We've got a rental firm that lends lab gear to neuroscience groups, and they want a motorised stereotaxic instrument for mice and rats. That's a frame that holds the head, one powered arm that takes a glass capillary to brain coordinates, a small-animal adaptor, a controller and a panel of hand dials. It has to run from a computer too. Figure on 200 a year. New people every few weeks: alcohol wipes, saline drips, leads plugged in by someone who's never seen one. Their technician must be able to take up wear with hand tools. It's a premium product, so precision and life come before cost.

Three powered axes, at least 70 mm each, in 1 µm steps and up to 2 mm/s, with 35 N steady and 55 N peak. Payload is 0.3 kg, plus a 5 N push at the tip. It must reach 24 mm ahead of the ear line and 40 mm behind. A power cut mustn't drop the needle. By hand, the arm swings aside and tilts 80° either way, and stays put with its load. We want angles readable to half a degree and positions to 0.1 mm by eye. Keep the front and right side open for the surgeon, and allow 50 N for a hand resting on the animal platform. Under 9 kg in all, under a 600 mm shelf, within 700 x 700 mm of bench at full travel, on a 24 V, 36 W adapter.

It takes standard ear bars, 6.15 mm square, tips 51 mm above the base plate, with 115 mm between the frame's legs. Tool rod is 7.9 mm. The injection pump is bought: 28 mm body, 13 mm nose, 76 mm long. The adaptor's bars need 18 mm of height setting. We're a normal instrument shop with lathes, mills and an assembly bench, and we can buy in castings, printing, grinding, sheet metal, moulding, coating and boards.

**Design reasoning**

### What the arm has to carry

The vertical axis lifts the cross block, the sideways arm and the tool. I estimate 0.75 kg, so 1.05 kg with the payload, or about 10 N. The 5 N at the tip comes on top. The front-to-back axis lifts nothing, but a greased slide under this overhang may drag 20 N. Both stay under the 35 N rating.

The hand joints see more. At full reach the capillary stands 142 mm from the swivel's axis, so 5 N there turns the arm with 0.71 N·m. Laid flat with its payload, the arm asks an estimated 2.3 N·m of the tilt joint.

### One arm on the left leg

A gantry over both legs would be stiffer, but it closes the right side. I hang one arm outside the left leg instead. The order is front-to-back slide, swivel, tilt, column, then sideways arm.

The U-frame is 24 mm thick and stands on 30 mm spacers. Its ear bar slots are 6.1 deep, which puts the bar's axis at 30 + 24 - 6.1 + 3.08 = 51 mm above the plate. The base plate is 400 x 255 x 10 in aluminium, 2.8 kg. In steel it would weigh 8 kg, and the whole would pass the 9 kg limit.

### A micron from a small motor

A motor of 200 steps, driven in eighths straight onto a 3 mm lead, moves 1.9 µm a step, which is too coarse. A 1 mm lead without gears gives 0.6 µm. But the nut carries the 35 N plus its preload of 41 N, and 76 N then ask about 45 mN·m at the screw, where the motor runs with 18.

So each axis gets a 20 mm stepper, a 5.625:1 planetary gearhead and a 6 mm two-start screw of 3 mm lead. One step is 3 / (200 x 8 x 5.625) = 0.33 µm. The screw gets 18 x 5.625 x 0.85 = 86 mN·m. At a friction of 0.15 the rated load needs (35 + 41) x 0.91 - 3 = 66, and the peak needs 84. At 2 mm/s the screw turns at 40 rpm.

The nut is split. One bronze half is pressed in; the other slides on a key pin, and a spring pushes them apart with 41 N, so the nut has no backlash up to the rated thrust. The gearhead keeps a little of its own. The same preload leaves over 30 mN·m of drag on the screw when the power fails, so the needle stays up without a brake.

Each screw runs in two 684 ball bearings on one side of its nut. The inner one's outer ring is bonded against a web and locates the screw both ways. A wave spring loads the outer one.

The motor stands in line with the screw. Folding it back beside the screw would shorten the column, but a belt adds give, and in line the top plug is at 502 mm, under the shelf.

### Guides a technician can adjust

Ball carriages run freely, but knocks dent their tracks and saline rusts them. The vertical and sideways axes run on ground stainless rods, 10 and 6 mm thick and 23 apart, in slit bronze bushes. The thin rod's bush sees about 35 N, or 35 / (6 x 16) = 0.4 MPa. A set screw closes each bush on its rod and takes up wear.

The front-to-back axis is a stainless dovetail slide, 30 wide and 163 long with its round head, in a hard-anodised aluminium guide with a brass gib and three set screws. Slide, screw and motor travel together. The stops allow 53 mm behind the ear line and 27 ahead.

### Hand joints that don't creep

The 19 mm tilt lever, pushed with 30 N, squeezes the fork with about 850 N. Flat faces at a mean radius of 6 mm would hold 2 x 0.15 x 850 x 6 = 1.5 N·m, too little for an arm laid flat. Two 12° cones hold 2 x 0.15 x 850 x 6 / (sin 12° + 0.15 cos 12°) = 4.3 N·m, and 3.3 if the friction falls to 0.1. They are nickel silver, pressed into the stainless turret.

The swivel's lock presses a brass pad on a cone under the post's head, which wedges the turret down on its seat. I estimate 2.2 N·m from 30 N on the lock.

With the arm set square across, a large tilt to the left would swing its motor into the bench. The column therefore lifts out of its square key and goes back a quarter turn round. A locating screw finds upright again.

### Tool and animal

A vee under the clamp screw squares the tool rod to the column. The pump's nose is drawn into a second vee by a hook.

The adaptor's tongue is clamped on the frame. If the tongue alone held the platform, 50 N at its front end would bend the 6 mm plate enough to drop that end about 1 mm. Four legs carry it instead, one of them adjustable and locked so that all four stand. Three posts with lift screws set the ear and tooth bars.

### How it is made

At 200 a year I mill and turn most of the metal pieces, and bores that must line up are cut in one set-up. The three drives share their screws, nuts, mounts and tubes, which makes batches of 600. The controller's case is laser-cut and bent from 1.5 mm aluminium. Only the dial panel's shell is moulded, in ABS with 3 mm walls, because its sloped deck, sunk bays and bosses come in one piece. The tool parts at the rim and opens square to the deck.

Motors with gearheads and encoders, couplings, bearings, pump, buttons and connectors are bought.

### Leads for strangers

Five push-pull leads run in free loops to the controller. Each has its own key code at both ends, so none fits a wrong socket. Motor leads have four screened pairs. The motors' supply is budgeted at 1.2 A and the 5 V circuits are fused at 0.5 A, about 0.1 A from 24 V. That stays within the adapter's 1.5 A.

### Assembly and service

Plate, spacers and frame come first, then guide, slide and gib. Each drive is built outward from its nut: screw, inner bearing, end block, outer bearing, mount, coupling, motor, tube and wired cap. Turret, column, cross block and arm follow, then adaptor, pump and electronics. A motor comes out after its cap and tube, with the screw left in place.

### Check against the brief

The model below doesn't have the changes to the tilt joint, the front-to-back drive, the rat's tooth bar, the swivel's pin, the signal socket, the panel's seal and the lamp pane yet. They hold up its release.

- **Travel:** met, 80 mm on each axis; 27 mm ahead of the ear line and 53 behind.
- **Steps and speed:** 0.33 µm and 2 mm/s on paper; true accuracy to be tested. After a reversal 1 µm isn't shown: each degree of gearhead play loses 3000 / 360 = 8 µm, unseen by the motor's encoder, so the firmware must approach from one side.
- **Thrust:** 35 N at the nut met by calculation; on the front-to-back axis friction may take 20 N of it. 55 N leaves 2 mN·m in hand, so it is to be tested. Above 41 N the nut's spring can give way in one direction; whether every drive needs a stronger one has to be worked out. At the front-to-back slide 55 N is missed: it asks (55 + 20 + 41) x 0.91 - 3 = 103 mN·m of the screw's 86. Even 35 N there ask 84, and with the drag they put 55 N on a nut sprung with 41. That drive needs a higher gear ratio and a stronger nut spring, worked out together; its motor will run faster.
- **Payload and power cut:** met by calculation, as 10 N turn the screw back with 10 x 3 / (2π) = 5 mN·m, against over 30 of drag; friction to be tested.
- **Tip force:** missed for a sideways push. The arm takes 5 N by calculation, but a glass capillary takes it only along its axis. Sideways, 5 N on the 25 mm that stand out of the collet bend a 1.14 mm tube with about 900 MPa, and it snaps. Question for the buyer: may the sideways 5 N be kept for steel tools?
- **Hand joints:** tilt 90° each way with the column turned a quarter round; verniers read a quarter of a degree. Holding is to be tested. The swivel has no detent, so after a swing it is set again by its vernier. That can leave the tip 142 x tan 0.25° = 0.6 mm off, so it needs a locating pin. With the tilt loosened, staying put is missed: the stop pin won't catch a column that is let fall, so a hand must support it. The loosened joint must keep enough grip to carry the loaded column, which is to be worked out and tested; tilting will take a firmer push.
- **Reading by eye:** met, 0.1 mm verniers on all three axes.
- **Access, ear bars, opening, tool rod and pump:** met: arm on the left, slots 6.2 wide, bar axis at 51, legs 115 apart, bore 7.9, vee for the 13 mm nose. Holding a rat's head is missed, as a tooth bar for rats isn't included. It must be added, on a holder for the adaptor's seat whose reach is to be worked out.
- **Bar height:** met, 20 mm.
- **Hand on the platform:** met; 50 N on one leg is 0.5 MPa at its foot, and the base plate, as a beam on feet 330 apart, sags 0.03 mm.
- **Mass:** met, 7.7 kg estimated.
- **Room:** met; 502 mm high, about 550 wide and 565 deep, with the rear motor fully back.
- **Supply:** 1.3 A of the adapter's 1.5 by budget; to be tested with all motors on.
- **Computer and dials:** met in the hardware; the firmware is to be tested.
- **Wear:** met with hex keys; gib and bush screws need fresh thread locker. How long nuts and bushes last isn't shown and needs an endurance run.
- **Alcohol and saline:** to be tested. Screws and ways are open, so they need wiping and oil. Drips can pass the 0.4 mm gaps round the dial panel's keys to its board, which needs a seal. The acrylic lamp pane can craze in alcohol and must be another plastic.
- **Leads:** met by the key codes for the five push-pull leads. Two BNC leads could be swapped, so one of the two signal sockets on the main board must become an SMA, and its lead get an SMA plug at the controller's end. Neither plug then fits the other's socket. The model still has two BNCs.
- **Cost:** not costed.

There are no home switches. After power-up the count is set against the engraved scales, which a new user has to be taught.

design.py (build123d, millimetres) builds the pieces and their assembly, and ends with product, the parts list, where each made piece names the folder of its shop programs. Its other words: bodies: what moves as one, the first standing still; joins: how the copies of a body hold; joints: a tree, each at 0 in the pose drawn; flexible: thin and springy; stops: copies that meet at the end of a range; couples: gears, screws, belts and cables; followers: pushed along until they touch; order: each copy with the way it comes from, and how far; show: about six seconds of the product at work; beside: lies by the product; yearly: how many are made in a year; spec: the ratings, loads, sizes and flows of such a product; turn: leaves its place by turning; drives: what moves each axis; tools: tool points with their payload; unit: two parts of one bought reducer or screw; harnesses: wires and cables with their ends, holds and runs, cut to length; tolerances: datums, sizes and fits that matter, by piece. Part 1 of 4:

FILE: design.py
"""Motorized three-axis stereotaxic instrument with mouse adaptor, injection pump, controller and dial panel."""

from math import cos, degrees, radians, sin, sqrt, tan

from build123d import *


UP, DOWN, RIGHT, LEFT, BACK, FRONT = (0, 0, 1), (0, 0, -1), (1, 0, 0), (-1, 0, 0), (0, 1, 0), (0, -1, 0)
SIDES = (-1, 1)
PITCH = {1.6: 0.35, 2: 0.4, 2.5: 0.45, 3: 0.5, 4: 0.7, 5: 0.8, 6: 1.0}  # ISO 261 coarse
CLEAR = {1.6: 1.8, 2: 2.2, 2.5: 2.7, 3: 3.4, 4: 4.5, 5: 5.5, 6: 6.6}  # ISO 273
COUNTERBORE = {3: 6, 4: 8, 5: 9.5, 6: 11}
RUN, SLIP, PRESS = 0.03, 0.06, 0.03  # on the diameter; all go on the shaft
FORCE_FIT, FORCE_FIT_GRADE = 0.04, "h6"  # in an H7 bore, where the press fit alone carries the load
LEAD_IN, CENTRE_D = 0.3, 1.5
TICK_DEPTH, FINE_TICK_DEPTH, LASER_LINE_W, LASER_LINE_DEPTH = 0.15, 0.1, 0.15, 0.3

# Base plate
FOOT_D, FOOT_H, FOOT_WEB = 20, 10, 3
PLATE_W, PLATE_L, PLATE_T, PLATE_R, PLATE_BEVEL = 255, 400, 10, 4, 1.5
PLATE_TOP = FOOT_H + PLATE_T
FEET = [(sx * 102, sy * 165) for sx in SIDES for sy in SIDES]
EARTH_POINT = (-115, 186)
LABEL_W, LABEL_L, LABEL_T, LABEL_AT = 42, 24, 0.5, (-100, -180)
SPACER_D, SPACER_H, SPACER_SPIGOT_D, SPACER_SPIGOT_H, SPACER_SINK = 15, 30, 10, 2, 6.5

# U-frame
OPENING, LEG_W, FRAME_T = 115, 23, 24
LEG_X, FRAME_HALF = (OPENING + LEG_W) / 2, OPENING / 2 + LEG_W
FRAME_Z = PLATE_TOP + SPACER_H
FRAME_TOP = FRAME_Z + FRAME_T
FRAME_FRONT, FRAME_THROAT, FRAME_BACK = -27, 110, 164
FRAME_CORNER, FRAME_CORNER_R, THROAT_R = 32, 25, 32
FRAME_BEVEL, LEG_BEVEL, LEG_BEVEL_Y = 1.5, 4, (22, 98)
SPACERS = [(-LEG_X, 30), (LEG_X, 30), (0, 153)]
EAR_LINE_Y, EAR_SLOT_W, EAR_SLOT_DEPTH = -3, 6.2, 6.1  # for standard ear bars, 6.15 square, tips 51 above the plate
RAMP_ANGLE, RAMP_DROP, CHANNEL_W, CHANNEL_DEPTH, RAMP_SCREW = 40, 0.5, 14, 5, 8
PRESSURE_W, PRESSURE_L, PRESSURE_T, PRESSURE_LIP = 13.5, 25, 3, 1
VERNIER_L, VERNIER_W, VERNIER_T, VERNIER_HOLES, VERNIER_HOLE_Y, VERNIER_PITCH = 20, 8, 0.8, 14, 1.5, 0.9
VERNIER_Y = EAR_LINE_Y + (EAR_SLOT_W + VERNIER_W) / 2 + 0.2
KNOB_Y = 141

# Screw drive, the same on all three axes; z runs from the end block's inner face toward the motor
TRAVEL = 80
SCREW_D, SCREW_ROOT, SCREW_PITCH, SCREW_STARTS, SCREW_FLANK, SCREW_L = 6, 4.3, 1.5, 2, 15, 100  # Tr 6 x 3 (P1.5)
SCREW_LEAD = SCREW_PITCH * SCREW_STARTS
SCREW_GAP = 0.5  # width of the thread's groove at its root
NUT_CORE, NUT_ROOT, NUT_GAP = 4.5, 6.2, 0.6
SCREW_RELIEF_D, SCREW_RELIEF_Z = 4.1, (-2, 0.5)
BRIDGE_T, BRIDGE_W, SHOULDER_Z, WEB_T, WEB_BORE = 13, 14, 1.5, 1, 7.2
BEARING_ID, BEARING_OD, BEARING_W, BEARING_RACE, BALL_D, RACEWAY = 4, 9, 4, 5.6, 1.2, 0.25  # ball bearing 684
WAVE_OD, WAVE_ID, WAVE_T, WAVE_FITTED, WAVE_SQUEEZE, WAVES = 8.8, 7.2, 0.4, 1.2, 0.4, 3  # two-turn wave spring for a 9 mm bearing, 50 N as fitted
BEARING_SPACER_L, BEARING_SPACER_BORE = WEB_T + WAVE_FITTED, 4.05
BEARING_Z, OUTER_SEAT = (SHOULDER_Z, SHOULDER_Z + BEARING_W + BEARING_SPACER_L), BEARING_OD + 0.02
INNER_SEAT = BEARING_OD + 0.03  # room for retaining compound
PRELOAD_Z, PRELOAD_D, PRELOAD_H, PRELOAD_FLATS = BEARING_Z[1] + BEARING_W, 6.8, 7, 6
STUB_D, STUB_Z, SHAFT_FLAT = 3, (19, 30), 0.5
NUT_D, FLOAT_NUT_D, NUT_BORE_DEPTH, FIXED_NUT_L, FLOAT_NUT_L, SCREW_WAY = 10, 10.2, 15, 4.5, 3.5, 7
SPRING_OD, SPRING_WIRE, SPRING_FITTED, SPRING_FREE, SPRING_COILS = 8.6, 1.1, 6, 8.7, 2  # 15 N/mm and 41 N: more than the rated thrust, and twice the AP slide's worst drag
FLOAT_NUT_DEPTH = NUT_BORE_DEPTH - FIXED_NUT_L - SPRING_FITTED
KEY_D, KEY_L, KEY_R, KEYWAY_R = 2, 14, 5.4, 5.3  # the key pin lies along both nuts; radii to its axis and to that of their keyways
KEY_SEAT = KEY_D + 0.05  # room for retaining compound
DOWEL_GRIP, DOWEL_PLAY, DOWEL_ROOM = 0.02, 0.01, 0.6  # dowels come at size, so their fits go on the reamed holes
DRIVE_D, MOUNT_BORE, MOUNT_FLOOR, MOUNT_TOP, MOUNT_PILOT = 30, 24, 3, 52, 1
MOUNT_SCREWS = [(sx * 6, sy * 4) for sx in SIDES for sy in SIDES]
WINDOW_W, WINDOW_Z, WINDOW_R = 13, (16.5, 48.5), 3.5
FLANGE_Z, FLANGE_GROOVE_D, FLANGE_SCREW_Z = 46, 22, 49
TUBE_BORE, TUBE_L, TUBE_THREAD, TUBE_PITCH, TUBE_SPIGOT, TUBE_RELIEF_D = 27, 106, 28, 1, 7, 26.6  # M28 x 1
TUBE_TOP, CAP_T = MOUNT_TOP + TUBE_L, 2.5
CAP_BORE, CAP_SCREW_DROP, CAP_SINK_D = 19, 3.5, 4.4
COUPLING_D, COUPLING_L, COUPLING_Z, COUPLING_HUB = 14, 21, 22, 7
GEARHEAD_D, GEARHEAD_L, GEARHEAD_Z, GEARHEAD_PILOT, GEARHEAD_PCD, GEAR_RATIO = 22, 23, 53, 12, 17, 5.625
OUTPUT_D, OUTPUT_L, CARRIER_Z = 4, 17, (7, 11)
MOTOR_SIDE, MOTOR_CORNERS, MOTOR_L, ENCODER_D, ENCODER_L, HEADER_H = 20, 26, 38, 20, 9, 4  # NEMA 8
MOTOR_Z = GEARHEAD_Z + GEARHEAD_L
MOTOR_SCREWS = [(GEARHEAD_PCD / 2 * cos(radians(a)), GEARHEAD_PCD / 2 * sin(radians(a))) for a in range(45, 360, 90)]
SOCKET_D, SOCKET_PITCH, SOCKET_FLATS, SOCKET_L, SOCKET_HOLE, RING_NUT_D, RING_NUT_T = 9, 0.6, 8.2, 14, 9.2, 12, 2  # push-pull size 0B, M9 x 0.6, fitted from behind
KEYINGS = {"A": 30, "B": 60, "C": 90, "D": 135, "F": 155}  # 0B key codes of AP, DV, ML, pump and panel, and the angle between their two keys
PLUG_D, PLUG_L, ELBOW_Z, ELBOW_ARM, BOOT_L, BOOT_SEAT_D, BOOT_SEAT_L, LEAD_D = 9.5, 26, 25, 7, 20, 6, 3, 4.2

# AP slide
COLUMN_X, COLUMN_Y, AP_Z = -93, -45, 85
GUIDE_Y, GUIDE_L, GUIDE_W, GUIDE_BEVEL = 51, 52, 44, 7
NUT_BOSS_D, NUT_BOSS_L = 18, 15  # puts the stroke over the head: 53 behind the ear line and 27 ahead of it
WAY_RELIEF_W, WAY_RELIEF = 12, 0.5  # a channel for grease between the two lands of the floor
SKIRT_T, SKIRT_H, GUIDE_BOLT_SPAN, GUIDE_BOLT_SINK = 10.5, 19, 26, 5.3
SLIDE_W, SLIDE_T, SLIDE_L, SLIDE_LAND, SLIDE_RISE, DOVETAIL = 30, 11, 148, 1.5, 7, 60
SLIDE_Z = AP_Z + SLIDE_RISE
SLIDE_TOP = SLIDE_Z + SLIDE_T
FLANK = 1 / tan(radians(DOVETAIL))
FLANK_FOOT = SLIDE_W / 2 + SLIDE_LAND * FLANK
GIB_T, GIB_W, GIB_L, GIB_DIMPLE_D, GIB_DIMPLE, GIB_SCREWS, GIB_SCREW_L, GIB_Z = 2.5, 9, 50, 5, 0.8, (-18, 0, 18), 6, 5
PIN_D, PIN_L, AP_STOP_X, AP_STOP_DROP = 3, 8, 8.5, 3
AP_STOP_Y = SLIDE_L - NUT_BOSS_L - GUIDE_L - TRAVEL - PIN_D / 2
PIN_SEAT = PIN_D - DOWEL_GRIP
OIL_HOLE_D, OIL_HOLE_Y, AP_SCALE_FROM = 5, 55, 22.5
AP_END_W, AP_END_SCREW_SPAN, AP_END_SINK = 24, 10, 6

# Swivel and tilt
SEAT_D, SEAT_T, SEAT_PILOT_D, SEAT_PILOT_H, SEAT_DOWEL_Y, SEAT_SINK, SEAT_THREAD_L = 30, 7, 10, 2.5, -10, 5.3, 10.5
POST_D, POST_H, POST_NECK_D, POST_NECK_Z, POST_FLANK = 16, 15, 11, 7.4, 30
# 30 N on the lock press the pad with 730 N. It wedges the turret down on the seat's rim; at a friction of 0.15 that holds 2.2 N m, and 45 N hold 3.2
PAD_D, PAD_NOSE_R, PAD_BACK_R, PAD_HOLLOW_R = 4.45, 7, 10.5, 8
TURRET_Z = SLIDE_TOP + SEAT_T
TURRET_D, TURRET_SHOULDER, FORK_FLOOR, PIVOT_H, SWIVEL_LOCK_Z = 30, 17, 20.8, 40, 10.5
TURRET_RELIEF_D, TURRET_RELIEF = 24, 0.3
BAND_H, BAND_T, BAND_LIFT, BAND_SLOT = 7, 0.8, 0.2, 3.2
BAND_SPAN, BAND_SEAM = 150, 165  # degrees from its zero to the scale's ends and to the seam
ANGLE_STEP, ANGLE_VERNIER = 2, [1.75 * k for k in range(-4, 5)]  # both angle scales read to a quarter of a degree
EAR_W, EAR_FILLET, FORK_W, FORK_GAP = 18, 4.5, 26, 14.6
SIGHT_W, SIGHT_Z, SIGHT_R = 10, (16.6, 29), 2.2  # the front ear's window on the tilt scale
FLEXURE_T, FLEXURE_H, FLEXURE_R = 2, 10.5, 2.7  # the front ear's thinned root: 0.6 kN/mm, so that 40 N close the cones
PIVOT_Z, PIVOT_D, PIVOT_HEAD_D, PIVOT_HEAD_H = TURRET_Z + PIVOT_H, 6, 11, 2.5
THRUST_D, THRUST_T, THRUST_WASHER = 12, 4.5, 1.3  # thrust ball bearing F6-12M under the bolt's head
# 30 N on the lever draw the cones in with F = 850 N. They hold 2 mu F r / (sin 12 + mu cos 12): 4.3 N m at a friction of 0.15, and 3.3 at 0.1.
# The arm laid flat asks 2.3 N m with its payload
CONE_D, CONE_MOUTH, CONE_THROAT, CONE_ANGLE, CONE_REACH, CONE_LIFT, CONE_BORE = 13, 12.8, 10.5, 12, 4, 0.03, 6.2
CONE_FLANGE_D, CONE_FLANGE_T = 14.8, 1
KNUCKLE_D, KNUCKLE_T, NECK_W, NECK_TOP, KEY_FLOOR, WING_Z = 38, 14, 24, 24, 22, 17.5
KNUCKLE_HALF, PIVOT_PLAIN, PIVOT_L = KNUCKLE_T / 2, 18, 32
PIVOT_SEAT = FORK_W / 2 + CONE_FLANGE_T + THRUST_T
TILT_RANGE, TILT_STOP_R, TILT_STOP_D, TILT_GROOVE_DEPTH = 90, 9.5, 4, 4
LOCATOR_R, LOCATOR_TIP_D, LOCATOR_DEPTH, LOCATOR_FREE = 15, 3.5, 3.2, 1530
LEVER_HUB_D, LEVER_TIP_D, LEVER_L, LEVER_T, LEVER_BORE, LEVER_ANGLE = 10, 6, 19, 6, 5, 20
LOCK_ROD_D, LOCK_SHANK, LOCK_BEND_R, LOCK_BEND, LOCK_GRIP, LOCK_THREAD_L = 5, 10, 7.5, 55, 15, 7
LOCK_PITCH, LOCK_TAP_L, LOCK_CHAMFER = 0.5, 5.5, 0.8
WING_HUB_D, WING_HUB_H, WING_D, WING_H, WING_T, WING_THREAD_L = 7, 1, 13, 6.5, 3.5, 10.5  # with its point seated, the hub stands 1.7 off the knuckle
WING_TIP_D, DIMPLE_DEPTH, DIMPLE_BIAS, WING_FREE = 1, 1.6, 0.1, 540

# Column, cross block and arm
SQUARE, SQUARE_H, SPIGOT_D, SPIGOT_L, END_T = 14, 7, 10, 11, 10
SCALE_ROD_D, SCALE_ROD_END, GUIDE_ROD_D, GUIDE_ROD_END = 10, 8, 6, 5
ROD_SPAN, SCREW_OFFSET = 23, 12
BLOCK, BLOCK_LIMB, BLOCK_DEEP, BLOCK_BEVEL = 40, 16, 35, 3
ROD_INSET = (BLOCK_DEEP - BLOCK_LIMB) / 2
ROD_L = TRAVEL + BLOCK
SCALE_FLAT, SCALE_FROM, SCALE_TO = 4.5, 15, 105
SCALE_RUNOUT = 5  # the flat runs past the scale and clears the vernier strip at both stops
SCALE_FLAT_Z = (SCALE_FROM - SCALE_RUNOUT, SCALE_TO + SCALE_RUNOUT)
BUSH_WALL, LARGE_BUSH_L, SMALL_BUSH_L, BUSH_SLIT, BUSH_SCREW, BUSH_DIMPLE = 1, 9, BLOCK_LIMB, 1, 3, 0.35
BUSH_CLOSURE = 0.02  # what a bush's bore loses as it is pressed in
NOTCH_L, NOTCH_PAST, NOTCH_FLOOR = 18, 2.5, SCALE_FLAT + 0.1  # its length; its side and its floor from the rod's axis
DV_NOTCH, ML_NOTCH = (BLOCK_LIMB / 2 + NOTCH_PAST, ROD_INSET - NOTCH_FLOOR), (ROD_INSET + NOTCH_PAST, BLOCK_LIMB / 2 - NOTCH_FLOOR)  # width and depth
STRIP_L, STRIP_W, STRIP_T, STRIP_OFFSET, STRIP_HOLE_Y, STRIP_SCREW = 17.6, 6.4, 0.5, 4.8, 1.55, 1.6  # the vernier in each notch
READOUT_HOLES = [(13.5, -11), (13.5, -29)]  # tapped for a digital read-out
ROD_Z = PIVOT_Z + KEY_FLOOR + SQUARE_H + END_T
BLOCK_TOP, ML_BRIDGE_X = 277, -143.5
ML_Y, ML_ROD_Z = COLUMN_Y + BLOCK_LIMB, BLOCK_TOP - BLOCK_LIMB / 2
ARM_END_X = ML_BRIDGE_X + ROD_L + END_T

# Tool clamp, holder and pump
TOOL_ROD_D, TOOL_ROD_L, TOOL_STUD_L = 7.9, 150, 9  # standard stereotaxic holder rod
CLAMP_H, CLAMP_T, CLAMP_TAIL, CLAMP_DROP, COLLAR_L, COLLAR_FRONT, TOOL_INSET, SLIT_W, PINCH_OFFSET, PINCH_SINK = 12, 4.5, 12, 15, 15.5, 23, 4, 1, 7, 3
SADDLE_ANGLE, SADDLE_DEPTH, SADDLE_GAP, SADDLE_PLAY, SADDLE_R = 30, 3, 0.8, 0.3, 1.5  # the vee between tool clamp and arm end
TOMMY_D, TOMMY_DEPTH = 2, 4
CLAMP_Z, TOOL_X = ML_ROD_Z - CLAMP_DROP, ARM_END_X - TOOL_INSET
BRACKET_Z, BRACKET_H, BRACKET_X, BRACKET_Y = 211, 22, (-6.5, 20.5), (-8, 19)
PUMP_OFFSET, DRAW_OFFSET, DRAW_WALL, DRAW_LUG_L, DRAW_LUG_H = 24, 12, 7, 7, 12
HOOK_H, HOOK_W, HOOK_FROM, HOOK_TOE, HOOK_REACH, HOOK_BEVEL, HOOK_THREAD_L = 10, 8, 2, 4, 3, 1.4, 12
HOOK_PLAY, HOOK_WAY_R = 0.1, 2.2
SHANK_BEVEL, SHANK_BEVEL_TO, BEVEL_OFFSET = HOOK_WAY_R, 23, 0.5  # the hook's shank clears the round corners of its way
RUN_OUTS = [(SHANK_BEVEL_TO, DRAW_OFFSET + side * ((HOOK_W - HOOK_PLAY) / 2 + BEVEL_OFFSET)) for side in SIDES]
PUMP_X = TOOL_X + PUMP_OFFSET
PUMP_D, PUMP_L, PUMP_CONE, NOSE_D, NOSE_L, NOSE_Z, NOSE_RING_L, COLLET_L = 28, 79, 9, 13, 76, 168, 9, 17
PUMP_TOP = NOSE_Z + NOSE_L + PUMP_CONE + PUMP_L
CAPILLARY_OD, CAPILLARY_ID, CAPILLARY_L, TIP_Z = 1.14, 0.53, 42, 126

# Thumb screws: head diameter and height, neck diameter and height, thread and its length
FRAME_SCREW = (16, 7, 9, 3, 4, 12)
ADAPTOR_SCREW = (14, 12, 9, 3, 4, 12)
CLAMP_SCREW = (12, 4, 8, 1, 4, 12)
DRAW_SCREW = (8, 13, 6.5, 17, 4, 23)
BAR_SCREW = (8, 5, 5, 2, 3, 7)
LOCATOR = (11, 5, 8, 4, 5, 5.5)

# Mouse adaptor
PLATFORM_W, PLATFORM_L, PLATFORM_T, PLATFORM_R, PLATFORM_Y, PLATFORM_TOP = 66, 180, 21, 4, -19, 68
PLATFORM_Z = PLATFORM_TOP - PLATFORM_T
HOLLOW_W, HOLLOW_L, HOLLOW_DEPTH, HOLLOW_Y = 36, 132, 16, -18
STILT_D, STILT_STUD, STILTS = 12, 8, [(sx * 25, y) for sx in SIDES for y in (-102, 41)]
STILT_LOCK_Z, STILT_LOCK_L = 5, 4
TONGUE_Y, TONGUE_L, TONGUE_W, TONGUE_T, TONGUE_ROOT, TONGUE_TAPER = 55, 108, 50, 6, 16, 28
TONGUE_SLOT, TONGUE_SCREWS, TONGUE_SINK = (55, 98.5), [(-18, 63), (18, 63)], 10
TONGUE_PLAY = 0.1  # across its seat in the frame
PILLAR_W, PILLAR_H, PILLAR_LUG, PILLAR_FRONT, SPINE_Y, PILLAR_SCREW_Y, PILLAR_SINK = 10, 41, 4, -4, (4, 10), 7, 11
PILLAR_DOWELS, PILLAR_DOWEL_L = [(3, 3.5), (-3, -2)], 4
SLIDER_W, SLIDER_H, SLIDER_FRONT, SLIDER_LOCK_Z, BAR_OFFSET, BAR_Z = 19, 12, -15, 1, 8, 87
PILLARS = [(-27, EAR_LINE_Y + BAR_OFFSET, 0), (27, EAR_LINE_Y + BAR_OFFSET, 0), (-BAR_OFFSET, 44, 90)]  # x, y and turn: left ear, right ear, tooth bar
LIFT_KNOB_D, LIFT_KNOB_H, LIFT_TIP_D, CLIP_GROOVE, CLIP_T, CLIP_D = 10, 9, 3, 3.2, 0.6, 7.3  # DIN 6799 3.2
BAR_D, EAR_BAR_L, EAR_TIP_ANGLE, EAR_TIP_D, EAR_KNOB_D, EAR_KNOB_L, EAR_GAP, EAR_RINGS = 4, 56, 18, 0.6, 7, 7, 7, range(27, 43)
TOOTH_BAR_L, TOOTH_BAR_Y, TOOTH_FLAT, TOOTH_FLAT_L, BITE_L, BITE_T, BITE_HOLE, BITE_HOLE_AT = 65, 6, 1.5, 36, 12, 1.4, 2, 3
NOSE_CLAMP_Y, NOSE_BLOCK, NOSE_BLOCK_Z, NOSE_FORK_Z, NOSE_LOCK_Y = 24, 10, (-4.6, 9.5), 4, 1.5
HOOD_PIVOT, NOSE_KEY = (-2.5, 7.3), (-2.5, -TOOTH_FLAT - RUN - KEY_D / 2)  # y and z
HOOD_W, HOOD_H, HOOD_L, HOOD_TAIL, HOOD_T, HOOD_SCREW_Y = 6, 3.6, 14.5, 7.5, 1.4, 4.5
HOOD_PLAY = 0.15  # across the nose clamp's fork

# Controller
CASE_AT, CASE_W, CASE_D, CASE_H, CASE_NOSE_R = (-303, -16, 4), 226, 146, 46, 12
SHEET_T, BEND_R, SHEET_GAP, COVER_FLANGE, COVER_LIP = 1.5, 1.5, 0.2, 18, 15
FLANGE_SCREWS, LIP_SCREWS, LIP_SCREW_Z = [(-85, -62), (85, -62)], (-85, 85), 37.5
CASE_FEET, CASE_FOOT_D = [(sx * 96, sy * 48) for sx in SIDES for sy in SIDES], 12
VENT_W, VENT_H, VENT_PITCH, VENTS, VENT_AT = 2, 20, 5, 7, (16, 28)
BUTTONS, BUTTON_Z, BUTTON_D, BUTTON_BEZEL, BUTTON_L = (-58, 0), 17, 19, 24, 30  # 19 mm panel switches
LAMP_SLOT_H, LAMP_SLOTS = 5, [(-108, -70), (-46, -12), (12, 108)]
PANE_W, PANE_H, PANE_T = 219, 24, 2
REAR_SOCKETS, REAR_SOCKET_Z = {"PANEL": -96, "ML": -71, "DV": -46, "PUMP": -21, "AP": 4}, 23
BOARD_T, MAIN_W, MAIN_D, MAIN_Y, MAIN_Z = 1.6, 212, 100, 20, 8
MAIN_HOLES = [(x, y) for x in (-100, 18, 100) for y in (-44, 30)]
INLET_X, USB_X, BNC_X = 28, 46, (67, 87)
CASE_EARTH = (103, 22)

# Dial panel
PANEL_AT, PANEL_W, PANEL_D, PANEL_WALL, PANEL_R = (-306, -3, 51), 200, 174, 3, 5
DECK_W, DECK_D, DECK_Y, DECK_Z, DECK_SLOPE, DECK_EDGE_R = 187, 138, -2, 43, 2, 2.5
ARCH_L, ARCH_H, SCOOP_L, SCOOP_H, SCOOP_ANGLE = 158, 8.5, 152, 20, 5
FLOOR_Z, FLOOR_W, FLOOR_D, INSERT_D, INSERT_L = 9, 190, 157, 5, 6
PANEL_FEET = [(sx * 85.5, sy * 47) for sx in SIDES for sy in SIDES]
DIALS, DIAL_Y, DIAL_D, DIAL_T, DIAL_HUB_D, DIAL_HUB_L, DIAL_SHAFT = (-56, 0, 56), 11, 46, 5, 12, 6, 6
DIAL_SHAFT_TOP, DIAL_FLAT, DIAL_SCREW, DIAL_SCREW_L, DIAL_SCREW_Z, DIAL_THREAD_R = 3.5, 1.5, 2.5, 6, 2.2, 9  # for an EC11's flatted shaft, 6 x 4.5
BAY_W, BAY_FRONT, BAY_DEPTH = 38, -42, 0.6
KEYCAP_W, KEYCAP_R, KEYCAP_PLAY, KEYS = 11, 2.5, 0.4, [(x + s * 10.5, -25) for x in DIALS for s in SIDES]
LENS_AT, LENS_D, LENS_H, LIGHT_PIPE_D = (-72, 50), 8, 2, 5
PANEL_BOARD_W, PANEL_BOARD_D, PANEL_BOARD_Y, PANEL_BOARD_DROP = 158, 100, 10, 18
PANEL_BOARD_HOLES = [(x, y) for x in DIALS for y in (-10, 35)]
PANEL_HEADER, PANEL_PORT_AT, DORMER_W, DRAFT = (-44, 44), (-50, 84, -24), 24, 1


# Features that many pieces share


def spin(*points, mode=Mode.ADD):
    """Revolves a half section of (diameter, z) points about Z."""
    with BuildSketch(Plane.XZ) as half:
        Polygon(*[(d / 2, z) for d, z in dict.fromkeys(points)], align=None)
    revolve(half.sketch, Axis.Z, mode=mode)


def block(x, y, z, mode=Mode.ADD):
    """A box between two values on each axis."""
    with Locations((sum(x) / 2, sum(y) / 2, sum(z) / 2)):
        Box(abs(x[1] - x[0]), abs(y[1] - y[0]), abs(z[1] - z[0]), mode=mode)


def toward(at, out):
    """The place at a point whose Z points along out."""
    return Plane(at, z_dir=out).location


def holes(mouths, out, *steps, lead=0.0):
    """Sinks a hole of (diameter, depth) steps at each mouth, against out; lead chamfers its mouth."""
    points, top = [(0, 0), (steps[0][0] + 2 * lead, 0)], lead
    for d, depth in steps:
        points, top = points + [(d, -top), (d, -depth)], depth
    with BuildPart() as tool:
        spin(*points, (0, -top))
    with Locations(*[toward(mouth, out) for mouth in mouths]):
        add(tool.part, mode=Mode.SUBTRACT)


def tapped(d, depth):
    """The steps of a blind tapped hole: the thread, and the core hole beyond it."""
    return (d, depth), (d - PITCH[d], depth + 2 * PITCH[d])


def ticks(marks, depth=TICK_DEPTH):
    """Engraves a vee line for each (start, direction, length, normal of the face)."""
    for length in {mark[2] for mark in marks}:
        with BuildPart() as line:
            with BuildSketch():
                Polygon((-depth, 0), (depth, -2 * depth), (depth, 2 * depth), align=None)
            extrude(amount=length)
        with Locations(*[Plane(start, normal, way).location for start, way, long, normal in marks if long == length]):
            add(line.part, mode=Mode.SUBTRACT)


def tick_length(k, longest):
    """Every tenth line of a scale is long, every fifth middling."""
    return longest * (1 if k % 10 == 0 else 0.75 if k % 5 == 0 else 0.5)


def angle_lines(span, longest):
    """The angle and length of each line of a degree scale; the tens are long."""
    return [(a, longest * (1 if a % 10 == 0 else 0.6)) for a in range(-span, span + 1, ANGLE_STEP)]


def angle_vernier(longest):
    """The angle and length of each line of its vernier; the middle one is the index."""
    return [(a, longest * (0.6 if a else 1)) for a in ANGLE_VERNIER]


def hexagon(across_flats, z, height, mode=Mode.ADD):
    with BuildSketch(Plane.XY.offset(z)) as outline:
        RegularPolygon(across_flats / 2, 6, major_radius=False)
    extrude(outline.sketch, amount=height, mode=mode)


def rod_plate(x, z, thickness):
    """The oval plate that takes both rod ends, the scale rod's at x."""
    with BuildSketch(Plane.XY.offset(z)) as outline:
        with Locations((x + ROD_SPAN / 2, 0)):
            SlotCenterToCenter(ROD_SPAN, BRIDGE_W)
    extrude(outline.sketch, amount=thickness)


def rod_seats(x, z, out, depth):
    """Seats for both rod ends, entered from the face at z, and their set screw holes."""
    holes([(x, 0, z)], out, (SCALE_ROD_END, depth), lead=LEAD_IN)
    holes([(x + ROD_SPAN, 0, z)], out, (GUIDE_ROD_END, depth))
    holes([(x + dx, -BRIDGE_W / 2, z - out[2] * END_T / 2) for dx in (0, ROD_SPAN)], FRONT, (3, BRIDGE_W))


def bearing_seat():
    """A seat from each side of a web. The inner bearing is bonded against the web and locates the screw both ways; the outer one slides in its seat, and a wave spring on the web preloads both"""
    holes([(0, 0, BRIDGE_T)], UP, (OUTER_SEAT, BRIDGE_T - BEARING_Z[1] + WAVE_FITTED), (WEB_BORE, BRIDGE_T), lead=LEAD_IN)
    holes([(0, 0, 0)], DOWN, (INNER_SEAT, SHOULDER_Z + BEARING_W), lead=LEAD_IN)
    holes([(x, y, BRIDGE_T) for x, y in MOUNT_SCREWS], UP, *tapped(2.5, 6))


def socket_cutout():
    """The 0B panel cut-out, whose flats keep a socket from turning"""
    with BuildSketch() as cutout:
        Circle(SOCKET_HOLE / 2)
        Rectangle(2 * SOCKET_HOLE, SOCKET_FLATS + 0.1, mode=Mode.INTERSECT)
    return cutout.sketch


def nut_seat(mouth, out, through, key_side):
    """The room of a split nut and the screw's way. The key pin's groove closes round more than half of it, and the pin stands on its floor"""
    holes([mouth], out, (FLOAT_NUT_D, NUT_BORE_DEPTH - FIXED_NUT_L), (NUT_D, NUT_BORE_DEPTH), (SCREW_WAY, through), lead=LEAD_IN)
    holes([Vector(mouth) + Vector(key_side) * KEY_R], out, (KEY_SEAT, NUT_BORE_DEPTH))


def make_sleeve(outside, bore, length, chamfer=0.0):
    with BuildPart() as sleeve:
        spin((bore, 0), (outside - 2 * chamfer, 0), (outside, chamfer), (outside, length - chamfer), (outside - 2 * chamfer, length), (bore, length))
    return sleeve.part


def stud(d, length):
    """Half section of a threaded stud that hangs from z = 0, from its tip to its relief."""
    core, relief = d - 1.4 * PITCH[d], 2 * PITCH[d]
    return [(0, -length), (core, -length), (d, -length + (d - core) / 2), (d, -relief), (core, -relief), (core, 0)]


def knob(head_d, head_h, neck_d, neck_h):
    """Half section of a knurled head on its neck, standing on z = 0."""
    top = neck_h + head_h
    return [(neck_d, 0), (neck_d, neck_h), (head_d - 1, neck_h), (head_d, neck_h + 0.5), (head_d, top - 0.5), (head_d - 1, top), (0, top)]


def make_thumb_screw(sizes):
    with BuildPart() as screw:
        spin(*stud(*sizes[4:]), *knob(*sizes[:4]))
    return screw.part


# Base and U-frame

RAMPS = [Pos(s * LEG_X, EAR_LINE_Y - EAR_SLOT_W / 2, FRAME_T - RAMP_DROP) * Rot(RAMP_ANGLE, 0, 0) for s in SIDES]
RAMP_NORMAL = (0, -sin(radians(RAMP_ANGLE)), cos(radians(RAMP_ANGLE)))


def make_base_plate():
    with BuildPart() as plate:
        with BuildSketch():
            RectangleRounded(PLATE_W, PLATE_L, PLATE_R)
        extrude(amount=PLATE_T)
        chamfer(plate.edges().group_by(Axis.Z)[-1], PLATE_BEVEL)
        holes([(x, y, 0) for x, y in SPACERS], DOWN, (COUNTERBORE[6], SPACER_SINK), (CLEAR[6], PLATE_T))
        holes([(x, y, 0) for x, y in FEET], DOWN, *tapped(4, 6))
        holes([(*EARTH_POINT, PLATE_T)], UP, *tapped(4, 6.5))
    return plate.part


def make_rating_plate():
    with BuildPart() as label:
        with BuildSketch():
            RectangleRounded(LABEL_W, LABEL_L, 2)
        extrude(amount=LABEL_T)
    return label.part


def make_frame_spacer():
    spigot, top = SPACER_SPIGOT_D - SLIP, SPACER_H + SPACER_SPIGOT_H
    with BuildPart() as spacer:
        spin((CLEAR[6], 0), (SPACER_D - 0.6, 0), (SPACER_D, 0.3), (SPACER_D, SPACER_H), (spigot, SPACER_H), (spigot, top - LEAD_IN), (spigot - 2 * LEAD_IN, top), (CLEAR[6], top))
    return spacer.part


def make_u_frame():
    with BuildPart() as frame:
        with BuildSketch() as outline:
            half = [(OPENING / 2, FRAME_THROAT), (OPENING / 2, FRAME_FRONT), (FRAME_HALF, FRAME_FRONT), (FRAME_HALF, FRAME_BACK - FRAME_CORNER), (FRAME_HALF - FRAME_CORNER, FRAME_BACK)]
            Polygon(*half, *[(-x, y) for x, y in reversed(half)], align=None)
            fillet(outline.vertices().filter_by_position(Axis.Y, FRAME_THROAT + 1, FRAME_BACK + 1), FRAME_CORNER_R)
            fillet(outline.vertices().filter_by_position(Axis.Y, FRAME_THROAT - 1, FRAME_THROAT + 1), THROAT_R)
        extrude(amount=FRAME_T)
        chamfer(frame.edges().group_by(Axis.Z)[-1], FRAME_BEVEL)
        block((-FRAME_HALF, FRAME_HALF), (EAR_LINE_Y - EAR_SLOT_W / 2, EAR_LINE_Y + EAR_SLOT_W / 2), (FRAME_T - EAR_SLOT_DEPTH, FRAME_T), Mode.SUBTRACT)
        with Locations(*RAMPS):  # sloped leg ends, with a channel for the pressure plate
            Box(CHANNEL_W, 80, 30, align=(Align.CENTER, Align.CENTER, Align.MIN), mode=Mode.SUBTRACT)
            with Locations((0, 0, CHANNEL_DEPTH)):
                Box(2 * LEG_W, 80, 30, align=(Align.CENTER, Align.CENTER, Align.MIN), mode=Mode.SUBTRACT)
        holes([(ramp * Pos(0, -RAMP_SCREW)).position for ramp in RAMPS], RAMP_NORMAL, *tapped(4, 10.5))
        for s in SIDES:  # wide bevel along each leg
            with BuildSketch(Plane.XZ.offset(-LEG_BEVEL_Y[0])):
                Polygon((s * FRAME_HALF, FRAME_T - LEG_BEVEL), (s * FRAME_HALF + LEG_BEVEL, FRAME_T), (s * FRAME_HALF - LEG_BEVEL, FRAME_T), align=None)
            extrude(amount=LEG_BEVEL_Y[0] - LEG_BEVEL_Y[1], mode=Mode.SUBTRACT)
            with Locations(*[(s * (FRAME_HALF + 1), y, FRAME_T) for y in LEG_BEVEL_Y]):
                Cone(0, LEG_BEVEL + 1, LEG_BEVEL + 1, rotation=(0, 0, 90), align=(Align.CENTER, Align.CENTER, Align.MAX), mode=Mode.SUBTRACT)
            holes([(s * FRAME_HALF, GUIDE_Y + t * GUIDE_BOLT_SPAN / 2, FRAME_T / 2) for t in SIDES], (s, 0, 0), *tapped(5, 12))  # either leg takes an arm
        holes([(s * LEG_X + t * VERNIER_HOLES / 2, VERNIER_Y + VERNIER_HOLE_Y, FRAME_T) for s in SIDES for t in SIDES], UP, *tapped(2, 4))
        block((-TONGUE_W / 2, TONGUE_W / 2), (FRAME_THROAT - 1, FRAME_BACK), (FRAME_T - TONGUE_T, FRAME_T), Mode.SUBTRACT)  # adaptor seat
        holes([(0, KNOB_Y, FRAME_T - TONGUE_T)], UP, *tapped(4, 9))
        holes([(x, y, 0) for x, y in SPACERS], DOWN, (SPACER_SPIGOT_D, SPACER_SPIGOT_H + 0.3), *tapped(6, 13), lead=LEAD_IN)
    return frame.part


def make_pressure_plate():
    with BuildPart() as plate:
        with BuildSketch():
            with Locations((0, RAMP_SCREW + PRESSURE_LIP - PRESSURE_L / 2)):
                RectangleRounded(PRESSURE_W, PRESSURE_L, 1)
            Circle(CLEAR[4] / 2, mode=Mode.SUBTRACT)
        extrude(amount=PRESSURE_T)
    return plate.part


VERNIER_LINES = [((k - 5) * VERNIER_PITCH, tick_length(k, 3)) for k in range(11)]


def make_vernier(long, wide, thick, hole_y, screw):
    """Its lines run to the edge toward -Y."""
    with BuildPart() as plate:
        with BuildSketch():
            RectangleRounded(long, wide, 1)
            with Locations(*[(s * VERNIER_HOLES / 2, hole_y) for s in SIDES]):
                Circle(CLEAR[screw] / 2, mode=Mode.SUBTRACT)
        extrude(amount=thick)
        with BuildSketch(Plane.XY.offset(thick)):
            for x, length in VERNIER_LINES:
                with Locations((x, (length - wide) / 2)):
                    Rectangle(LASER_LINE_W, length)
        extrude(amount=-LASER_LINE_DEPTH, mode=Mode.SUBTRACT)
    return plate.part


VERNIER_PLATE, VERNIER_STRIP = (VERNIER_L, VERNIER_W, VERNIER_T, VERNIER_HOLE_Y, 2), (STRIP_L, STRIP_W, STRIP_T, STRIP_HOLE_Y, STRIP_SCREW)


def make_vernier_plate():
    return make_vernier(*VERNIER_PLATE)


def make_vernier_strip():
    """It lies on the floor of a notch in the cross block, and its edge laps the ends of the rod's lines with 0.1 of air."""
    return make_vernier(*VERNIER_STRIP)


# AP slide

GIB_SEAT = Pos(-FLANK_FOOT + GIB_Z * FLANK - RUN / 2, 0, SLIDE_RISE + GIB_Z) * Rot(0, -DOVETAIL, 0)  # on the guide
GIB_DIMPLE_AT = (GIB_SEAT * Pos(0, 0, GIB_T - GIB_DIMPLE)).position
GIB_ROOM = GIB_T / sin(radians(DOVETAIL)) + 0.2
GUIDE_TOP = SLIDE_RISE + SLIDE_T - VERNIER_T  # the vernier lies flush with the slide, and the swivel's seat passes over the guide
WAY_DEPTH, WAY_X = GUIDE_TOP - SLIDE_RISE, (-FLANK_FOOT - GIB_ROOM, FLANK_FOOT + RUN / 2)
GUIDE_VERNIER_X = FLANK_FOOT - WAY_DEPTH * FLANK + 0.1 + VERNIER_W / 2
GUIDE_BELLY, SKIRT_X, GUIDE_BACK = FRAME_TOP - AP_Z, -FRAME_HALF - COLUMN_X, GUIDE_L / 2 + NUT_BOSS_L


def make_ap_guide():
    """Origin on the screw's axis, half way along the dovetail. The steel slide runs greased on its hard anodised floor and flank."""
    top, half, (left, right) = GUIDE_TOP, GUIDE_W / 2, WAY_X
    with BuildPart() as guide:
        with BuildSketch(Plane.XZ):
            Polygon((-half, top), (-half, GUIDE_BELLY + GUIDE_BEVEL), (GUIDE_BEVEL - half, GUIDE_BELLY), (SKIRT_X - SKIRT_T, GUIDE_BELLY), (SKIRT_X - SKIRT_T, GUIDE_BELLY - SKIRT_H),
                    (SKIRT_X, GUIDE_BELLY - SKIRT_H), (SKIRT_X, GUIDE_BELLY), (half, GUIDE_BELLY), (half, top), align=None)
            Polygon((left, SLIDE_RISE), (right, SLIDE_RISE), (right - WAY_DEPTH * FLANK, top), (left + WAY_DEPTH * FLANK, top), align=None, mode=Mode.SUBTRACT)
        extrude(amount=GUIDE_L / 2, both=True)
        with BuildSketch(Plane.XZ.offset(-GUIDE_BACK)):
            Circle(NUT_BOSS_D / 2)
        extrude(amount=NUT_BOSS_L)
        block((-half, half), (GUIDE_L / 2, GUIDE_BACK), (SLIDE_RISE - WAY_RELIEF, top), Mode.SUBTRACT)
        block((-WAY_RELIEF_W / 2, WAY_RELIEF_W / 2), (-GUIDE_L, GUIDE_L), (SLIDE_RISE - WAY_RELIEF, top), Mode.SUBTRACT)
        nut_seat((0, GUIDE_BACK, 0), BACK, GUIDE_L + NUT_BOSS_L, DOWN)
        holes([(SKIRT_X - SKIRT_T, s * GUIDE_BOLT_SPAN / 2, GUIDE_BELLY - FRAME_T / 2) for s in SIDES], LEFT, (COUNTERBORE[5], GUIDE_BOLT_SINK), (CLEAR[5], SKIRT_T))
        holes([(-half, y, GIB_DIMPLE_AT.Z) for y in GIB_SCREWS], LEFT, (3, 9))
        holes([(GUIDE_VERNIER_X + VERNIER_HOLE_Y, s * VERNIER_HOLES / 2, top) for s in SIDES], UP, *tapped(2, 4))
    return guide.part


def make_gib():
    with BuildPart() as gib:
        block((-GIB_W / 2, GIB_W / 2), (-GIB_L / 2, GIB_L / 2), (0, GIB_T))
        holes([(0, y, GIB_T) for y in GIB_SCREWS], UP, (GIB_DIMPLE_D, GIB_DIMPLE))
    return gib.part


FLANK_TIP = (SLIDE_W / 2 + 0.5, SLIDE_LAND - 0.5 / FLANK)
SLIDE_TICKS = [((FLANK_FOOT - SLIDE_T * FLANK + 0.3, AP_SCALE_FROM + k, SLIDE_T), LEFT, 0.3 + tick_length(k, 4), UP) for k in range(TRAVEL + 11)]


def make_ap_slide():
    """Origin under the swivel's axis."""
    tip_x, tip_z = FLANK_TIP
    spread = (SLIDE_T - tip_z) * FLANK
    with BuildPart() as slide:
        with BuildSketch():
            Circle(SLIDE_W / 2)
            Rectangle(SLIDE_W, SLIDE_L, align=(Align.CENTER, Align.MIN))
        extrude(amount=SLIDE_T)
        for s in SIDES:  # dovetail flanks, which run out in the head
            with BuildSketch(Plane.XZ):
                Polygon((s * tip_x, tip_z), (s * tip_x + spread, SLIDE_T), (s * tip_x - spread, SLIDE_T), align=None)
            extrude(amount=-SLIDE_L, mode=Mode.SUBTRACT)
            with Locations((s * tip_x, 0, SLIDE_T)):
                Cone(0, spread, SLIDE_T - tip_z, rotation=(0, 0, 90), align=(Align.CENTER, Align.CENTER, Align.MAX), mode=Mode.SUBTRACT)
        holes([(0, 0, 0)], DOWN, (COUNTERBORE[5], SEAT_SINK), (CLEAR[5], SLIDE_T))
        holes([(0, 0, SLIDE_T)], UP, (SEAT_PILOT_D, SEAT_PILOT_H + 0.2), lead=LEAD_IN)
        holes([(0, SEAT_DOWEL_Y, SLIDE_T)], UP, (PIN_SEAT, SLIDE_T))
        holes([(AP_STOP_X, AP_STOP_Y, 0)], DOWN, (PIN_SEAT, PIN_L - AP_STOP_DROP + DOWEL_ROOM))
        holes([(s * AP_END_SCREW_SPAN / 2, SLIDE_L, SLIDE_T / 2) for s in SIDES], BACK, *tapped(3, 7))
        holes([(0, OIL_HOLE_Y, SLIDE_T)], UP, (OIL_HOLE_D, SLIDE_T))  # oils screw and ways
        ticks(SLIDE_TICKS)
    return slide.part


def make_ap_end_block():
    """In the drive's frame: Y points down. It floats 0.2 each way on its screws, which are tightened at the front end of travel, where the nut centres it."""
    with BuildPart() as end:
        with BuildSketch() as outline:
            Circle(AP_END_W / 2)
            Rectangle(AP_END_W, SLIDE_RISE + SLIDE_T, align=(Align.CENTER, Align.MAX))
            fillet(outline.vertices().group_by(Axis.Y)[0], 3)
        extrude(amount=BRIDGE_T)
        bearing_seat()
        holes([(s * AP_END_SCREW_SPAN / 2, -SLIDE_RISE - SLIDE_T / 2, BRIDGE_T) for s in SIDES], UP, (COUNTERBORE[3], AP_END_SINK), (CLEAR[3], BRIDGE_T))
    return end.part


# Swivel and tilt


SEAT_TICKS = [((SEAT_D / 2 * x, -SEAT_D / 2 * y, SEAT_T), DOWN, length, (x, -y, 0)) for a, length in angle_vernier(3) for x, y in [(sin(radians(a)), cos(radians(a)))]]
POST_CONE = [(d, SEAT_T + SWIVEL_LOCK_Z + (d / 2 - PAD_NOSE_R) / tan(radians(POST_FLANK))) for d in (POST_NECK_D, POST_D - RUN)]


def make_swivel_seat():
    pilot, post, top, neck = SEAT_PILOT_D - RUN, POST_D - RUN, SEAT_T + POST_H, SEAT_T + POST_NECK_Z
    with BuildPart() as seat:
        spin((0, -SEAT_PILOT_H), (pilot - 2 * LEAD_IN, -SEAT_PILOT_H), (pilot, LEAD_IN - SEAT_PILOT_H), (pilot, 0), (SEAT_D, 0), (SEAT_D, SEAT_T), (post, SEAT_T),
             (post, neck), (POST_NECK_D, neck), *POST_CONE, (post, top - 0.8), (post - 1.6, top), (0, top))
        holes([(0, 0, -SEAT_PILOT_H)], DOWN, *tapped(5, SEAT_THREAD_L))
        holes([(0, SEAT_DOWEL_Y, 0)], DOWN, (PIN_D + 0.05, SEAT_T))
        ticks(SEAT_TICKS, FINE_TICK_DEPTH)
    return seat.part


PAD_L = PAD_BACK_R - PAD_NOSE_R
PAD_HOLLOW = Pos(0, 0, PAD_L) * Rot(0, POST_FLANK, 0) * Pos(0, 0, PAD_HOLLOW_R)  # its X is the hollow's axis


def make_lock_pad():
    """Origin on its back, where the swivel lock bears. Its nose is hollowed to the post's cone, and lies on it with 80 MPa at most."""
    with BuildPart() as pad:
        Cylinder(PAD_D / 2, 2 * PAD_L, align=(Align.CENTER, Align.CENTER, Align.MIN))
        with Locations(PAD_HOLLOW):
            Cylinder(PAD_HOLLOW_R, 2 * PAD_D, rotation=(0, 90, 0), mode=Mode.SUBTRACT)
    return pad.part


BAND_LINES = [(a, length if a else BAND_H - 1) for a, length in angle_lines(BAND_SPAN, 3)]
BAND_SEAT_D = TURRET_D - 2 * BAND_T - 0.1


def make_degree_band():
    """Its long zero line is toward -Y. With the arm set square to the slide, it is turned to zero in its slot and screwed tight."""
    with BuildPart() as band:
        add(make_sleeve(TURRET_D, TURRET_D - 2 * BAND_T, BAND_H), rotation=(0, 0, BAND_SEAM - 90))
        for length in {line[1] for line in BAND_LINES}:
            with Locations(*[Rot(0, 0, a) * Pos(0, -TURRET_D / 2) for a, long in BAND_LINES if long == length]):
                Box(LASER_LINE_W, 2 * LASER_LINE_DEPTH, 2 * length, mode=Mode.SUBTRACT)
        with BuildSketch(Plane.XZ):
            with Locations((0, BAND_H / 2)):
                SlotOverall(BAND_SLOT, CLEAR[2])
        extrude(amount=-TURRET_D, mode=Mode.SUBTRACT)
    return band.part

TURRET_TICKS = [(((PIVOT_H - FORK_FLOOR) * tan(radians(a)), -KNUCKLE_HALF, FORK_FLOOR + 0.05), (sin(radians(a)), 0, -cos(radians(a))), length, FRONT) for a, length in angle_vernier(2)]


def make_turret_blank():
    with BuildPart() as blank:
        spin((0, TURRET_RELIEF), (TURRET_RELIEF_D, TURRET_RELIEF), (TURRET_RELIEF_D, 0), (BAND_SEAT_D, 0), (BAND_SEAT_D, BAND_LIFT + BAND_H), (TURRET_D, BAND_LIFT + BAND_H),
             (TURRET_D, PIVOT_H + EAR_W / 2), (0, PIVOT_H + EAR_W / 2))
        holes([(0, 0, TURRET_RELIEF)], DOWN, (POST_D, POST_H), lead=0.5)
    return blank.part


def make_turret():
    with BuildPart() as turret:
        add(make_turret_blank())
        with BuildSketch(Plane.XZ) as outline:
            Rectangle(2 * TURRET_D, TURRET_SHOULDER, align=(Align.CENTER, Align.MIN))
            Rectangle(EAR_W, PIVOT_H, align=(Align.CENTER, Align.MIN))
            with Locations((0, PIVOT_H)):
                Circle(EAR_W / 2)
            fillet(outline.vertices().group_by(Axis.Y)[1].sort_by(Axis.X)[1:3], EAR_FILLET)
        extrude(amount=TURRET_D, both=True, mode=Mode.INTERSECT)
        for y in ((-TURRET_D, -FORK_W / 2), (-FORK_GAP / 2, FORK_GAP / 2), (FORK_W / 2, TURRET_D)):
            block((-TURRET_D, TURRET_D), y, (FORK_FLOOR, 2 * PIVOT_H), Mode.SUBTRACT)
        holes([(-TURRET_D / 2, 0, SWIVEL_LOCK_Z)], LEFT, (LOCK_ROD_D, LOCK_TAP_L), (LOCK_ROD_D - LOCK_PITCH, TURRET_D / 2))
        holes([(0, BAND_SEAT_D / 2, BAND_LIFT + BAND_H / 2)], BACK, *tapped(2, 4))
        with BuildSketch(Plane.XZ.offset(KNUCKLE_HALF)):  # the window's floor carries the vernier, in the plane of the knuckle's scale
            with Locations((0, sum(SIGHT_Z) / 2)):
                RectangleRounded(SIGHT_W, SIGHT_Z[1] - SIGHT_Z[0], SIGHT_R)
        extrude(amount=TURRET_D, mode=Mode.SUBTRACT)
        with BuildSketch(Plane.YZ):
            with Locations((FLEXURE_T - FORK_W / 2, FORK_FLOOR)):
                RectangleRounded(FORK_W / 2, FLEXURE_H, FLEXURE_R, align=(Align.MIN, Align.MIN))
        extrude(amount=TURRET_D, both=True, mode=Mode.SUBTRACT)
        for s in SIDES:
            holes([(0, s * FORK_W / 2, PIVOT_H)], (0, s, 0), (CONE_D, FORK_W / 2), lead=LEAD_IN)
        holes([(0, FORK_W / 2, PIVOT_H - TILT_STOP_R)], BACK, (TILT_STOP_D - DOWEL_GRIP, FORK_W / 2))
        holes([(0, FORK_W / 2, PIVOT_H - LOCATOR_R)], BACK, (LOCATOR[4], FORK_W / 2))
        ticks(TURRET_TICKS, FINE_TICK_DEPTH)
    return turret.part


CONE_TAPER = 2 * tan(radians(CONE_ANGLE))
CONE_L = FORK_W / 2 - KNUCKLE_HALF + CONE_REACH
KNUCKLE_TICKS = [((KNUCKLE_D / 2 * x, -KNUCKLE_HALF, -KNUCKLE_D / 2 * z), (-x, 0, z), length, FRONT) for a, length in angle_lines(TILT_RANGE + 10, 2) for x, z in [(sin(radians(a)), cos(radians(a)))]]


def make_cone_seats():
    """The room in the knuckle, along Z: a conical seat from each face."""
    throat = KNUCKLE_HALF - (CONE_MOUTH - CONE_THROAT) / CONE_TAPER
    with BuildPart() as seats:
        spin((0, -KNUCKLE_HALF), (CONE_MOUTH, -KNUCKLE_HALF), (CONE_THROAT, -throat), (CONE_THROAT, throat), (CONE_MOUTH, KNUCKLE_HALF), (0, KNUCKLE_HALF))
    return seats.part


def make_tilt_cone(bore):
    """Origin on the ear's outer face. It is the knuckle's bearing and its brake. It is pressed in up to its flange, with a forked shim of 0.3 behind each ear."""
    d, mouth = CONE_D + FORCE_FIT, CONE_L - CONE_REACH - CONE_LIFT
    with BuildPart() as cone:
        spin((bore, -CONE_FLANGE_T), (CONE_FLANGE_D, -CONE_FLANGE_T), (CONE_FLANGE_D, 0), (d, 0),
             (d, mouth - (d - CONE_MOUTH) / CONE_TAPER), (CONE_MOUTH - (CONE_L - mouth) * CONE_TAPER, CONE_L), (bore, CONE_L))
    return cone.part


def make_front_cone():
    return make_tilt_cone(CONE_BORE)


def make_rear_cone():
    return make_tilt_cone(PIVOT_D)


def make_knuckle():
    """Origin on the pivot."""
    groove_w = TILT_STOP_D + 0.4
    overrun = degrees(0.2 / TILT_STOP_R)
    with BuildPart() as knuckle:
        with BuildSketch(Plane.XZ) as outline:
            Circle(KNUCKLE_D / 2)
            Rectangle(NECK_W, NECK_TOP, align=(Align.CENTER, Align.MIN))
            fillet(outline.vertices().group_by(Axis.Y)[-2], 3.5)
            chamfer(outline.vertices().group_by(Axis.Y)[-1], 1.5)
        extrude(amount=KNUCKLE_HALF, both=True)
        block((-SQUARE / 2, SQUARE / 2), (-KNUCKLE_T, KNUCKLE_T), (KEY_FLOOR, NECK_TOP), Mode.SUBTRACT)  # keys the column at each quarter turn
        holes([(0, 0, KEY_FLOOR)], UP, (SPIGOT_D, SPIGOT_L + 0.5), lead=LEAD_IN)
        add(make_cone_seats(), rotation=(90, 0, 0), mode=Mode.SUBTRACT)
        holes([(0, KNUCKLE_HALF, -LOCATOR_R)], BACK, (LOCATOR_TIP_D, KNUCKLE_T), lead=LEAD_IN)
        holes([(-NECK_W / 2 - 1, 0, WING_Z)], LEFT, (4, NECK_W / 2))
        with BuildSketch(Plane.XZ.offset(-KNUCKLE_HALF)):  # the stop pin's groove
            with BuildLine(mode=Mode.PRIVATE):
                way = CenterArc((0, 0), TILT_STOP_R, 270 - TILT_RANGE + overrun, 2 * (TILT_RANGE - overrun))
            SlotArc(way, groove_w)
        extrude(amount=TILT_GROOVE_DEPTH + 0.3, mode=Mode.SUBTRACT)
        ticks(KNUCKLE_TICKS, FINE_TICK_DEPTH)
    return knuckle.part


def make_pivot_bolt():
    """Its head presses the front cone through a thrust bearing, and its thread draws in the rear one."""
    plain, top, seat = PIVOT_PLAIN, PIVOT_HEAD_H + LEVER_T, LEVER_BORE + PRESS
    with BuildPart() as bolt:
        spin(*[(d, z - plain) for d, z in stud(PIVOT_D, PIVOT_L - plain)], (PIVOT_D, -plain), (PIVOT_D, 0), (PIVOT_HEAD_D, 0), (PIVOT_HEAD_D, PIVOT_HEAD_H),
             (seat, PIVOT_HEAD_H), (seat, top - 0.4), (seat - 0.8, top), (0, top))
    return bolt.part


def make_tilt_lever():
    lean = (LEVER_HUB_D - LEVER_TIP_D) / 2 / LEVER_L
    flank = [(r * lean + x, r * sqrt(1 - lean**2)) for x, r in ((0, LEVER_HUB_D / 2), (LEVER_L, LEVER_TIP_D / 2))]
    with BuildPart() as lever:
        with BuildSketch():
            with BuildLine():
                upper = Line(*flank)
                lower = Line(*[(x, -y) for x, y in flank])
                ThreePointArc(upper @ 0, (-LEVER_HUB_D / 2, 0), lower @ 0)
                ThreePointArc(upper @ 1, (LEVER_L + LEVER_TIP_D / 2, 0), lower @ 1)
            make_face()
        extrude(amount=LEVER_T, dir=UP)
        holes([(0, 0, 0)], DOWN, (LEVER_BORE, LEVER_T), lead=LEAD_IN)
        chamfer(lever.faces().sort_by(Axis.Z)[-1].outer_wire().edges(), 1)
    return lever.part


def make_locator():
    tip, end = LOCATOR_TIP_D - RUN, -(FORK_W - KNUCKLE_T) / 2 - LOCATOR_DEPTH
    with BuildPart() as screw:
        spin((0, end), (tip - 1, end), (tip, end + 0.5), (tip, -LOCATOR[5]), *stud(*LOCATOR[4:])[1:], *knob(*LOCATOR[:4]))
    return screw.part


def make_swivel_lock():
    """A bent rod, threaded at the tip; origin at the tip, shank along Z."""
    with BuildPart() as lock:
        with BuildLine(Plane.XZ) as path:
            shank = Line((0, 0), (0, LOCK_SHANK))
            bend = JernArc(shank @ 1, shank % 1, LOCK_BEND_R, -LOCK_BEND)
            Line(bend @ 1, bend @ 1 + (bend % 1) * LOCK_GRIP)
        with BuildSketch():
            Circle(LOCK_ROD_D / 2)
        sweep(path=path.line)
        chamfer(lock.faces().filter_by(GeomType.PLANE).edges(), LOCK_CHAMFER)
    return lock.part


def make_wing_screw():
    point = [(0, -WING_THREAD_L), (WING_TIP_D, -WING_THREAD_L), (4, (4 - WING_TIP_D) / 2 - WING_THREAD_L)]
    with BuildPart() as screw:
        spin(*point, *stud(4, WING_THREAD_L)[3:], (WING_HUB_D, 0), (WING_HUB_D, WING_HUB_H), (WING_D, WING_H - 2), (WING_D, WING_H - 0.5), (WING_D - 1, WING_H), (0, WING_H))
        for s in SIDES:
            block((-WING_D, WING_D), (s * WING_T / 2, s * WING_D), (WING_HUB_H, WING_H), Mode.SUBTRACT)
    return screw.part


# Column, cross block and arm

DIMPLE_ROOT = SPIGOT_D / 2 - DIMPLE_DEPTH
DIMPLES = [Rot(0, 0, turn) * toward((-DIMPLE_ROOT, DIMPLE_BIAS, WING_Z - KEY_FLOOR + DIMPLE_BIAS), LEFT) for turn in (0, 90)]


def make_column_foot():
    """Origin where its square block stands on the knuckle. The wing screw's point meets a dimple off centre: it draws the foot down and turns the square always against the same walls."""
    spigot, half = SPIGOT_D - RUN, (SQUARE - RUN) / 2
    with BuildPart() as foot:
        rod_plate(0, SQUARE_H, END_T)
        with BuildSketch():
            RectangleRounded(2 * half, 2 * half, 2)
        extrude(amount=SQUARE_H)
        spin((0, 0), (0, -SPIGOT_L), (spigot - 1, -SPIGOT_L), (spigot, 0.5 - SPIGOT_L), (spigot, 0))
        with Locations(*DIMPLES):
            Cone(0, DIMPLE_DEPTH, DIMPLE_DEPTH, align=(Align.CENTER, Align.CENTER, Align.MIN), mode=Mode.SUBTRACT)
        rod_seats(0, SQUARE_H + END_T, UP, END_T + 0.5)
    return foot.part


def saddle(depth):
    """The half width of the arm end's vee, that far behind its outer face."""
    return BRIDGE_W / 2 - (SADDLE_DEPTH - depth) * tan(radians(SADDLE_ANGLE))


def make_arm_end():
    with BuildPart() as end:
        rod_plate(0, 0, END_T)
        with BuildSketch(Plane.YZ):
            Polygon((-saddle(0), 0), (saddle(0), 0), (saddle(END_T), END_T), (-saddle(END_T), END_T), align=None)
        extrude(amount=2 * ROD_SPAN, both=True, mode=Mode.INTERSECT)
        rod_seats(0, END_T, UP, END_T)
        holes([(CLAMP_DROP, 0, END_T)], UP, (CLAMP_SCREW[4], END_T))
    return end.part


def make_bridge():
    with BuildPart() as bridge:
        rod_plate(-SCREW_OFFSET, 0, BRIDGE_T)
        rod_seats(-SCREW_OFFSET, 0, DOWN, BRIDGE_T)
        bearing_seat()
    return bridge.part
